**Background**

Builders and users of ultra-high-vacuum chambers hang gauges, valves, viewports and feedthroughs on welded ports. If the port's bolt holes end up at the wrong angle, the instrument sits askew for good. We need a rotatable 40CF flange on a short tube, whose plain end is welded to the chamber.

**Goals**

- After welding, the holes line up with any instrument by hand, without tools.
- The sealing edge can be seen and wiped from the side on an installed port.
- The passage is no narrower than the smallest gasket bore, 37 mm.
- Vacuum down to 1e-11 mbar; helium leak rate at most 1e-10 mbar l/s.
- Helium can reach the gasket's edge while the joint is bolted.
- Works cost at most 20 euros, at 2,000 a year in lots of a few hundred.

**Constraints**

- Face to ISO 3669 40CF: rim 69.85 ±0.75 mm, at least 12.5 mm thick; six M6 bolts on 58.7 mm; copper gasket 48.15 mm across and 2 mm thick, in a recess of 48.3 to 48.5 mm; knife edge on 41.9 ±0.1 mm, 0.65 ±0.05 mm below the face.
- The plain end matches 1 5/8 inch tube (41.275 ±0.25 mm) on austenitic stainless chambers.
- At most 65 mm from sealing face to weld end. With the tube welded flush to a wall, M6 x 35 bolts must still go in from behind.
- At most 350 g.
- Loads: bolts at 10 N m, 1 bar from outside, and a 100 N pull along the port from a hanging instrument.
- Temperature: -196 to 450 °C.
- The maker has sheet work, welding, milling, turning, sawing, ultrasonic cleaning and leak testing. Suppliers offer castings, forgings, pressings, springs, heat treatment, plating, bar and tube.

The designer's answer:

**1. What the joint has to carry**

The bolts set the loads. At 10 N m and a torque factor of 0.2, an M6 bolt pulls 10 / (0.2 × 0.006) = 8.3 kN. I take 8 kN, or 48 kN for six. The instrument's 100 N and the air pressure are small beside that. The clamp load must therefore run straight from bolts to gasket and stay out of any weld.

Baking at 450 °C rules out polymers and calls for parts that expand alike. At 1e-11 mbar there can be no trapped pocket on the vacuum side.

**2. Turning the holes without turning the seal**

- A one-piece fixed flange is cheapest, but its angle is set for good by the user's weld.
- Slotted holes would need 60 degrees of travel to reach any angle. The holes are 60 degrees apart, so the slots would run into each other.
- A loose bolt ring behind a separate sealing insert turns all round. At most 30 degrees brings a hole into line.

I choose the loose ring. Its bore is 43 mm and the insert is 48.2 mm across, so the ring cannot come off forwards. The chamber closes the other end. A retaining wire would add a piece and two grooves for a job that the user's weld does anyway. The price is that the ring can be lost, or fitted backwards, before welding. That stays open: the buyer must be asked whether a loose ring will do, or the wire goes in.

**3. A stub from two pieces**

Insert and tube could be one turned piece. Cut from hollow bar of 48.2 mm outside and 38.075 mm bore, it would start at about 307 g (686 mm² × 56.4 mm × 7.93 g/cm³) and finish at about 112 g. The 20 euro aim speaks against that much swarf. I weld a short turned insert to stock tube.

All three pieces are 304L stainless steel. It welds to the user's chamber, and copper expands nearly as it does. 316LN is stronger, but its dearer bar works against the cost aim.

**4. Tube wall and length**

A 3 mm wall would be sturdy to weld, but it leaves a 35.3 mm bore and adds about 71 g, which breaks both the passage and the mass limits. A stock wall of 1.6 mm leaves 38.075 mm. Outside pressure stresses it to only 0.1 × 41.275 / (2 × 1.6) = 1.3 MPa.

The ring's back lies 12.7 mm behind the face. An M6 x 35 bolt with its 4 mm head needs another 39 mm, which makes 51.7 mm. I set the length at 57 mm, which leaves 5.3 mm for the user's weld.

**5. The seam goes inside**

An outside seam would leave the socket's crevice open to the vacuum, where it would act as a slow leak. Its bead would also foul the ring, which clears the tube by only 0.86 mm a side. One TIG seam in the bore, without filler, leaves the crevice open to air.

The seam lies 5.3 mm behind the face, 4.65 mm behind the knife tip. It needs bores that match. A plain socket must admit the largest tube, so the smallest could sit 0.25 mm off centre, with a step of up to 0.375 mm. I turn a 40.9 mm spigot on the tube for a 41 mm socket. The step falls to 0.05 + 0.125 = 0.175 mm, before the wall's own tolerance. The smallest stock tube, 41.025 mm, still cleans up.

**6. Knife edge and its depth**

The edge has the standard's 20 degree outer flank, a 15 degree inner flank, and a floor 1.2 mm below the face. When the flange faces meet, the tips stand 1.3 mm apart, so each bites 0.35 mm into the 2 mm gasket.

Two dimensions set the tip's depth: the ring's recess at 7.7 mm and the insert's height at 7.05 mm. Each is held to ±0.02 mm, so the tip lies 0.65 ±0.04 mm below the face.

**7. A ring that finds its seat**

The recess is 48.35 mm, with 0.15 mm of play on the insert. On a level tube the ring hangs 0.8625 mm low and would catch on the insert's back edge. Three features pick it up: half the play (0.075), a chamfer at the recess mouth (0.3) and a taper on the insert's rear rim (0.5), together 0.875 mm.

The taper is 3 mm long and leaves a straight land 2.9 mm high. That land measures 48.29 mm across its diagonal and cannot wedge in the recess. Without the taper, the land would measure 48.56 mm and could.

**8. The ring's section**

The shoulder bears on the insert from 43.2 to 47.2 mm, an area of 284 mm². If the gasket takes the whole clamp load, the pressure is 48,000 / 284 = 169 MPa, about the cold yield of 304L. The shoulder's middle also lies 1.65 mm outside the knife tip, so the clamp load twists the insert by up to 48,000 × 1.65 / 2π = 12.6 N m. Some of that reaches the seam, and has yet to be worked out.

The ring also dishes. The bolts pull 6.75 mm outside the middle of the shoulder, so each section carries 48,000 × 6.75 / 2π = 51.6 N m. Through a bolt hole the section modulus is about 120 mm³, which gives some 430 MPa in a free ring, well past yield. The standard fixes the rim, recess and bolt circle, so thickness is the main size left. Two 12.7 mm flanges, two washers and a nut already take nearly 34 mm of the 35 mm bolt. I keep 12.7 mm and rely on the mating face, which props the rim once the faces meet. Until then the ring bends freely. Fully yielded at 170 MPa, with a plastic modulus of about 200 mm³, its section holds 34 N m, or 32 kN from the bolts. Past that the ring dishes until its rim, 5 mm outside the bolts, meets the mate. The rim then takes (48 × 6.75 − 2π × 34) / (6.75 + 5) = 9.4 kN and leaves 38.6 kN on the gasket. So 304L, the usual steel for such rings, holds the bolts only by yielding, and it keeps some of the dish. Before release, ring and insert need a stronger steel, worked out cold and at 450 °C. 316LN falls short when hot, as its yield at 450 °C is also below 169 MPa. Age-hardened A-286 yields at about 600 MPa cold and loses little of that by 450 °C, but its weld to the tube must be proved. Whether the joint then stays tight must be tested.

The holes are 6.8 mm. Two opposed grooves, 3.175 mm wide and 1.5 mm deep, lie midway between holes. The gasket fills only 1 mm of each recess, so helium, or a blade to lift a used gasket, gets in behind it. A small vee groove runs round the rim.

**9. Making 2,000 a year**

Forging dies do not pay at this number, and castings risk porosity in the vacuum wall.

- **Bolt ring:** turned from hollow bar. Face, recess and shoulder are cut in one chucking, because they set the tip's depth; the back is turned in soft jaws. Holes and grooves are milled. The recess corner keeps a 0.2 mm tool radius, which the insert's taper clears.
- **Insert:** turned from hollow bar, back and socket first. It is then reversed and gripped on the land, and the knife edge is cut last so that nothing grips it.
- **Tube:** sawn from stock, faced, deburred, spigot turned in a collet, then brushed.
- **Bought:** hollow bar, tube, protective caps and bags. Gasket, bolts, nuts and washers are the user's.

**10. Order of assembly**

1. Wash and dry all three pieces.
2. Seat the spigot in the insert's socket.
3. Shield the knife edge, tack, and weld once round the bore under argon.
4. Remove the heat tint, passivate and wash.
5. Slide the ring over the plain end, recess first, and check that it turns.
6. Leak test with helium, cap and bag.

**11. Check against the brief**

- **Lining up by hand:** met; the unbolted ring turns 360 degrees.
- **Edge open from the side:** met; the ring clears the whole insert after sliding back 7.7 mm and has 44.3 mm, less the user's weld.
- **Passage:** met; 38.075 mm, and about 37.5 mm on the smallest tube with a wall 10% over, against 37 mm. The seam's bead must stand less than 0.25 mm proud there.
- **1e-11 mbar and leak rate:** to be tested.
- **Helium access:** met; two grooves.
- **40CF face:** met; rim 69.9 mm, thickness 12.7 mm, six holes on 58.7 mm, recess 48.35 mm, edge on 41.9 mm at 0.65 ±0.04 mm.
- **Weld end:** met; 41.275 mm tube in 304L.
- **Length and bolt access:** met; 57 mm of 65 mm, with 5.3 mm to spare behind the bolts.
- **Mass:** met; about 305 g of 350 g.
- **Bolts at 10 N m:** not shown in 304L; to be tested in the stronger steel, cold and after a bake. The shoulder is at yield, and the ring goes past it and dishes until the mate props its rim.
- **1 bar outside:** met; 1.3 MPa in the tube and 1.4 MPa in its spigot.
- **100 N pull:** met for the pull alone; 0.6 MPa in the tube's spigot, and under 2 MPa in a seam only 0.5 mm deep. The clamp load's twist comes on top.
- **-196 to 450 °C:** to be tested. Hot 304L is weaker and sheds preload, and its yield at 450 °C lies below the shoulder's 169 MPa. The steel must change first; then the bolts are checked after a full bake.
- **Cost:** not costed. Stock tube and 304L serve it, but pieces, seam and leak test must be priced against 20 euros, with the stronger steel.

Weak spots that the buyer has still to be asked about:

- The ring's pick-up has only 0.01 mm to spare, on a centred tube of nominal size. On the smallest tube, with its spigot at the edge of its play, the ring hangs 1.04 mm low, and the hand must lift the last 0.16 mm.
- A ring that is left to tip can jam on the tube, so it is drawn forward square.
- A loose stub stood face down rests on its knife edge, so the cap stays on until bolting.

I hold back the release of the model below until the steel and the seam's load are settled and the bolted joint has passed its test.

design.py (build123d, millimetres) builds the pieces and their assembly, and ends with product, the parts list, where each made piece names the folder of its shop programs. Its other words: bodies: what moves as one, the first standing still; joins: how the copies of a body hold; joints: a tree, each at 0 in the pose drawn; stops: copies that meet at the end of a range; order: each copy with the way it comes from, and how far; show: about six seconds of the product at work; comes_out: pulls right out; part_of: the larger machine; yearly: how many are made in a year; spec: the ratings, loads, sizes and flows of such a product.

FILE: design.py
from math import radians, tan
from build123d import *

# Flange face to ISO 3669 40CF, rotatable. Depths count from the ring's sealing face.
RING_D = 69.9
RING_T = 12.7
BOLT_CIRCLE = 58.7
BOLT_COUNT = 6
BOLT_HOLE = 6.8  # clearance for M6 or 1/4 inch bolts
RECESS_D = 48.35  # 48.3 to 48.4; centres the insert and the copper gasket
RECESS_DEPTH = 7.7  # to the shoulder that clamps the insert
KNIFE_D = 41.9
KNIFE_DEPTH = 0.65  # +-0.05
DEPTH_TOL = 0.02  # on the recess's depth and the insert's height, which set the knife's depth
FLOOR_DEPTH = 1.2  # inside the knife edge
SEAL_ANGLE = 20  # outer flank to the face
INNER_ANGLE = 15  # inner flank to the axis
LEAK_W = 3.175  # 1/8 inch; two opposed grooves lead helium to the gasket
LEAK_DEPTH = 1.5
FIRST_HOLE = 180 / BOLT_COUNT  # the leak grooves lie midway between holes

# Bolt ring
RING_BORE = 43  # clears the tube
MOUTH_CHAMFER = 0.3  # leads the recess onto the insert's taper
SHOULDER_BREAK = 0.1
RING_CHAMFER = 0.6
VEE_DEPTH = 0.6  # 90 degree groove round the rim
VEE_Z = RING_T / 2
RING_TURN = 8

# Tube and weld end: ASTM A269, 1 5/8 inch outside
TUBE_D = 41.275
TUBE_WALL = 1.6  # as stocked; the insert's bore follows it
LENGTH = 57  # sealing face to weld end
TUBE_SEAT = 5.3  # sealing face to the socket's floor
SOCKET_D = 41  # under the smallest stock tube, so that the spigot cleans up
SOCKET_PLAY = 0.1  # on the diameter
SPIGOT_L = 3
SPIGOT_RUN_OUT = 0.5
SPIGOT_D = SOCKET_D - SOCKET_PLAY
TUBE_L = LENGTH - TUBE_SEAT
BORE = TUBE_D - 2 * TUBE_WALL

# Insert. Heights count from the knife tip.
RING_PLAY = 0.15  # on the diameter
TAPER = 0.5  # a side, at the back; picks up a ring that hangs on a level tube
TAPER_L = 3  # leaves a land too short to wedge in the recess
INSERT_D = RECESS_D - RING_PLAY
BACK_D = INSERT_D - 2 * TAPER
INSERT_H = RECESS_DEPTH - KNIFE_DEPTH
SOCKET_DEPTH = RECESS_DEPTH - TUBE_SEAT
FLANK_H = (INSERT_D - KNIFE_D) / 2 * tan(radians(SEAL_ANGLE))
FLOOR_H = FLOOR_DEPTH - KNIFE_DEPTH
FLOOR_D = KNIFE_D - 2 * FLOOR_H * tan(radians(INNER_ANGLE))

# All pieces
EDGE_BREAK = 0.2
ROOT_R = 0.2  # turned inside corners
STEEL = "stainless steel 304L"


def circles(builder, diameter):
    """The round edges of that diameter, lowest first."""
    rounds = builder.edges().filter_by(GeomType.CIRCLE)
    return rounds.filter_by(lambda edge: abs(2 * edge.radius - diameter) < 0.001).sort_by(Axis.Z)


def make_bolt_ring():
    """Turns on the insert until the bolts draw its shoulder onto the insert's back."""
    with BuildPart() as ring:
        with BuildSketch():
            Circle(RING_D / 2)
            Circle(RING_BORE / 2, mode=Mode.SUBTRACT)
        extrude(amount=RING_T)
        chamfer(circles(ring, RING_D) + circles(ring, RING_BORE)[-1:], RING_CHAMFER)
        # Recess for the insert and the gasket
        with BuildSketch():
            Circle(RECESS_D / 2)
        extrude(amount=RECESS_DEPTH, mode=Mode.SUBTRACT)
        fillet(circles(ring, RECESS_D)[-1], ROOT_R)
        chamfer(circles(ring, RECESS_D)[0], MOUTH_CHAMFER)
        chamfer(circles(ring, RING_BORE)[0], SHOULDER_BREAK)
        # Vee groove round the rim
        with BuildSketch(Plane.XZ):
            with Locations((RING_D / 2, VEE_Z)):
                RegularPolygon(VEE_DEPTH, 4)
        revolve(axis=Axis.Z, mode=Mode.SUBTRACT)
        fillet(circles(ring, RING_D - 2 * VEE_DEPTH), ROOT_R)
        # Bolt holes
        with PolarLocations(BOLT_CIRCLE / 2, BOLT_COUNT, FIRST_HOLE):
            Hole(BOLT_HOLE / 2)
        chamfer(circles(ring, BOLT_HOLE), EDGE_BREAK)
        # Leak-check grooves
        with BuildSketch():
            Rectangle(RING_D, LEAK_W)
        extrude(amount=LEAK_DEPTH, mode=Mode.SUBTRACT)
    return ring.part


def make_insert():
    """Carries the knife edge that bites into the gasket. Its bore is the tube's nominal one."""
    with BuildPart() as insert:
        # Ring with the ISO 3669 40CF knife edge and a tapered rear rim
        with BuildSketch(Plane.XZ):
            Polygon((BORE / 2, FLOOR_H), (FLOOR_D / 2, FLOOR_H), (KNIFE_D / 2, 0), (INSERT_D / 2, FLANK_H),
                    (INSERT_D / 2, INSERT_H - TAPER_L), (BACK_D / 2, INSERT_H), (BORE / 2, INSERT_H), align=None)
        revolve(axis=Axis.Z)
        # Tube socket; its inner edge stays square for the weld
        with BuildSketch(Plane.XY.offset(INSERT_H)):
            Circle(SOCKET_D / 2)
        extrude(amount=-SOCKET_DEPTH, mode=Mode.SUBTRACT)
        fillet([circles(insert, SOCKET_D)[0], circles(insert, FLOOR_D)[0]], ROOT_R)
        chamfer([circles(insert, SOCKET_D)[-1], circles(insert, BORE)[0]], EDGE_BREAK)
    return insert.part


def make_tube():
    """Faced and deburred; the bore's lower edge stays square for the weld."""
    with BuildPart() as tube:
        with BuildSketch():
            Circle(TUBE_D / 2)
            Circle(BORE / 2, mode=Mode.SUBTRACT)
        extrude(amount=TUBE_L)
        # Turned spigot that centres the tube in the socket
        with BuildSketch(Plane.XZ):
            Polygon((SPIGOT_D / 2, 0), (TUBE_D / 2, 0), (TUBE_D / 2, SPIGOT_L + SPIGOT_RUN_OUT),
                    (SPIGOT_D / 2, SPIGOT_L), align=None)
        revolve(axis=Axis.Z, mode=Mode.SUBTRACT)
        chamfer([circles(tube, SPIGOT_D)[0], circles(tube, TUBE_D)[-1], circles(tube, BORE)[-1]], EDGE_BREAK)
    return tube.part


# The push-on polyethylene cap that guards the edge until the port is bolted is packing
if __name__ == "__main__":
    assembly = Compound(children=[
        Location((0, 0, KNIFE_DEPTH)) * make_insert(),  # Insert-1
        Location((0, 0, TUBE_SEAT)) * make_tube(),  # Tube-1
        Location((0, 0, 0), (0, 0, RING_TURN)) * make_bolt_ring(),  # Bolt ring-1
    ])

product = {
    "name": "CF35 rotatable tubulated flange",
    "yearly": 2000,
    "part_of": "ultra-high-vacuum chamber",
    "pieces": {
        "Insert": {"folder": "insert", "material": STEEL, "finish": "stainless steel"},
        "Tube": {"folder": "tube", "material": STEEL, "finish": "brushed stainless steel"},
        "Bolt ring": {"folder": "bolt_ring", "material": STEEL, "finish": "stainless steel"},
    },
    "bodies": {"stub": ["Insert-1", "Tube-1"], "ring": ["Bolt ring-1"]},
    # One TIG seam in the bore, without filler, and none outside; the bead is left out
    "joins": [["Tube-1", "Insert-1", "weld"]],
    # The ring turns all round, and comes off over the weld end until that is welded in.
    # Its angle is locked by the user's six bolts, gasket and mating flange, which are left out
    "joints": [{"name": "ring", "type": "turn-slide", "on": "stub", "moves": "ring", "at": [0, 0, RECESS_DEPTH],
                "axis": [0, 0, 1], "range": [0, LENGTH], "comes_out": True}],
    "stops": [{"joint": "ring.slide", "at": 0, "between": ["Bolt ring-1", "Insert-1"]}],
    "order": [
        {"put": ["Insert-1"]},
        {"put": ["Tube-1"], "from": [0, 0, 1], "travel": INSERT_H},
        {"put": ["Bolt ring-1"], "from": [0, 0, 1], "travel": LENGTH + RING_T},
    ],
    "show": [
        {"move": {"ring.slide": 0.6 * LENGTH}, "seconds": 1.5},
        {"move": {"ring.turn": 180}, "seconds": 2},
        {"move": {"ring.slide": 0}, "seconds": 1.5},
        {"move": {"ring.turn": 180 + FIRST_HOLE}, "seconds": 1},
    ],
    "spec": {
        "size": [RING_D, RING_D, LENGTH],
        "grams": 300,
        "mates": [["Bolt ring-1", "CF40 flange", [0, 0, 0], [0, 0, -1]],
                  ["Tube-1", f"weld end {TUBE_D}", [0, 0, LENGTH], [0, 0, 1]]],
        "vacuum": ["Insert-1", "Tube-1"],
        "wetted": ["Insert-1", "Tube-1"],
        "mbar": 1e-11,
        "bake_c": 450,
        "range_c": [-196, 450],
        # The 1 bar is the air outside; there is no rating for pressure inside
        "flows": [{"of": "vacuum", "bar": 1, "in": [0, 0, LENGTH - 1], "out": [0, 0, FLOOR_DEPTH + 1], "bore": 35}],
        # The bolts pull 8 kN each at the holes, and the gasket pushes back on the knife edge
        "loads": [{"on": "Bolt ring-1", "newtons": BOLT_COUNT * 8000, "way": [0, 0, -1]},
                  {"on": "Bolt ring-1", "newtons": 100, "way": [0, 0, -1]}],  # an instrument hung on the port
    },
}
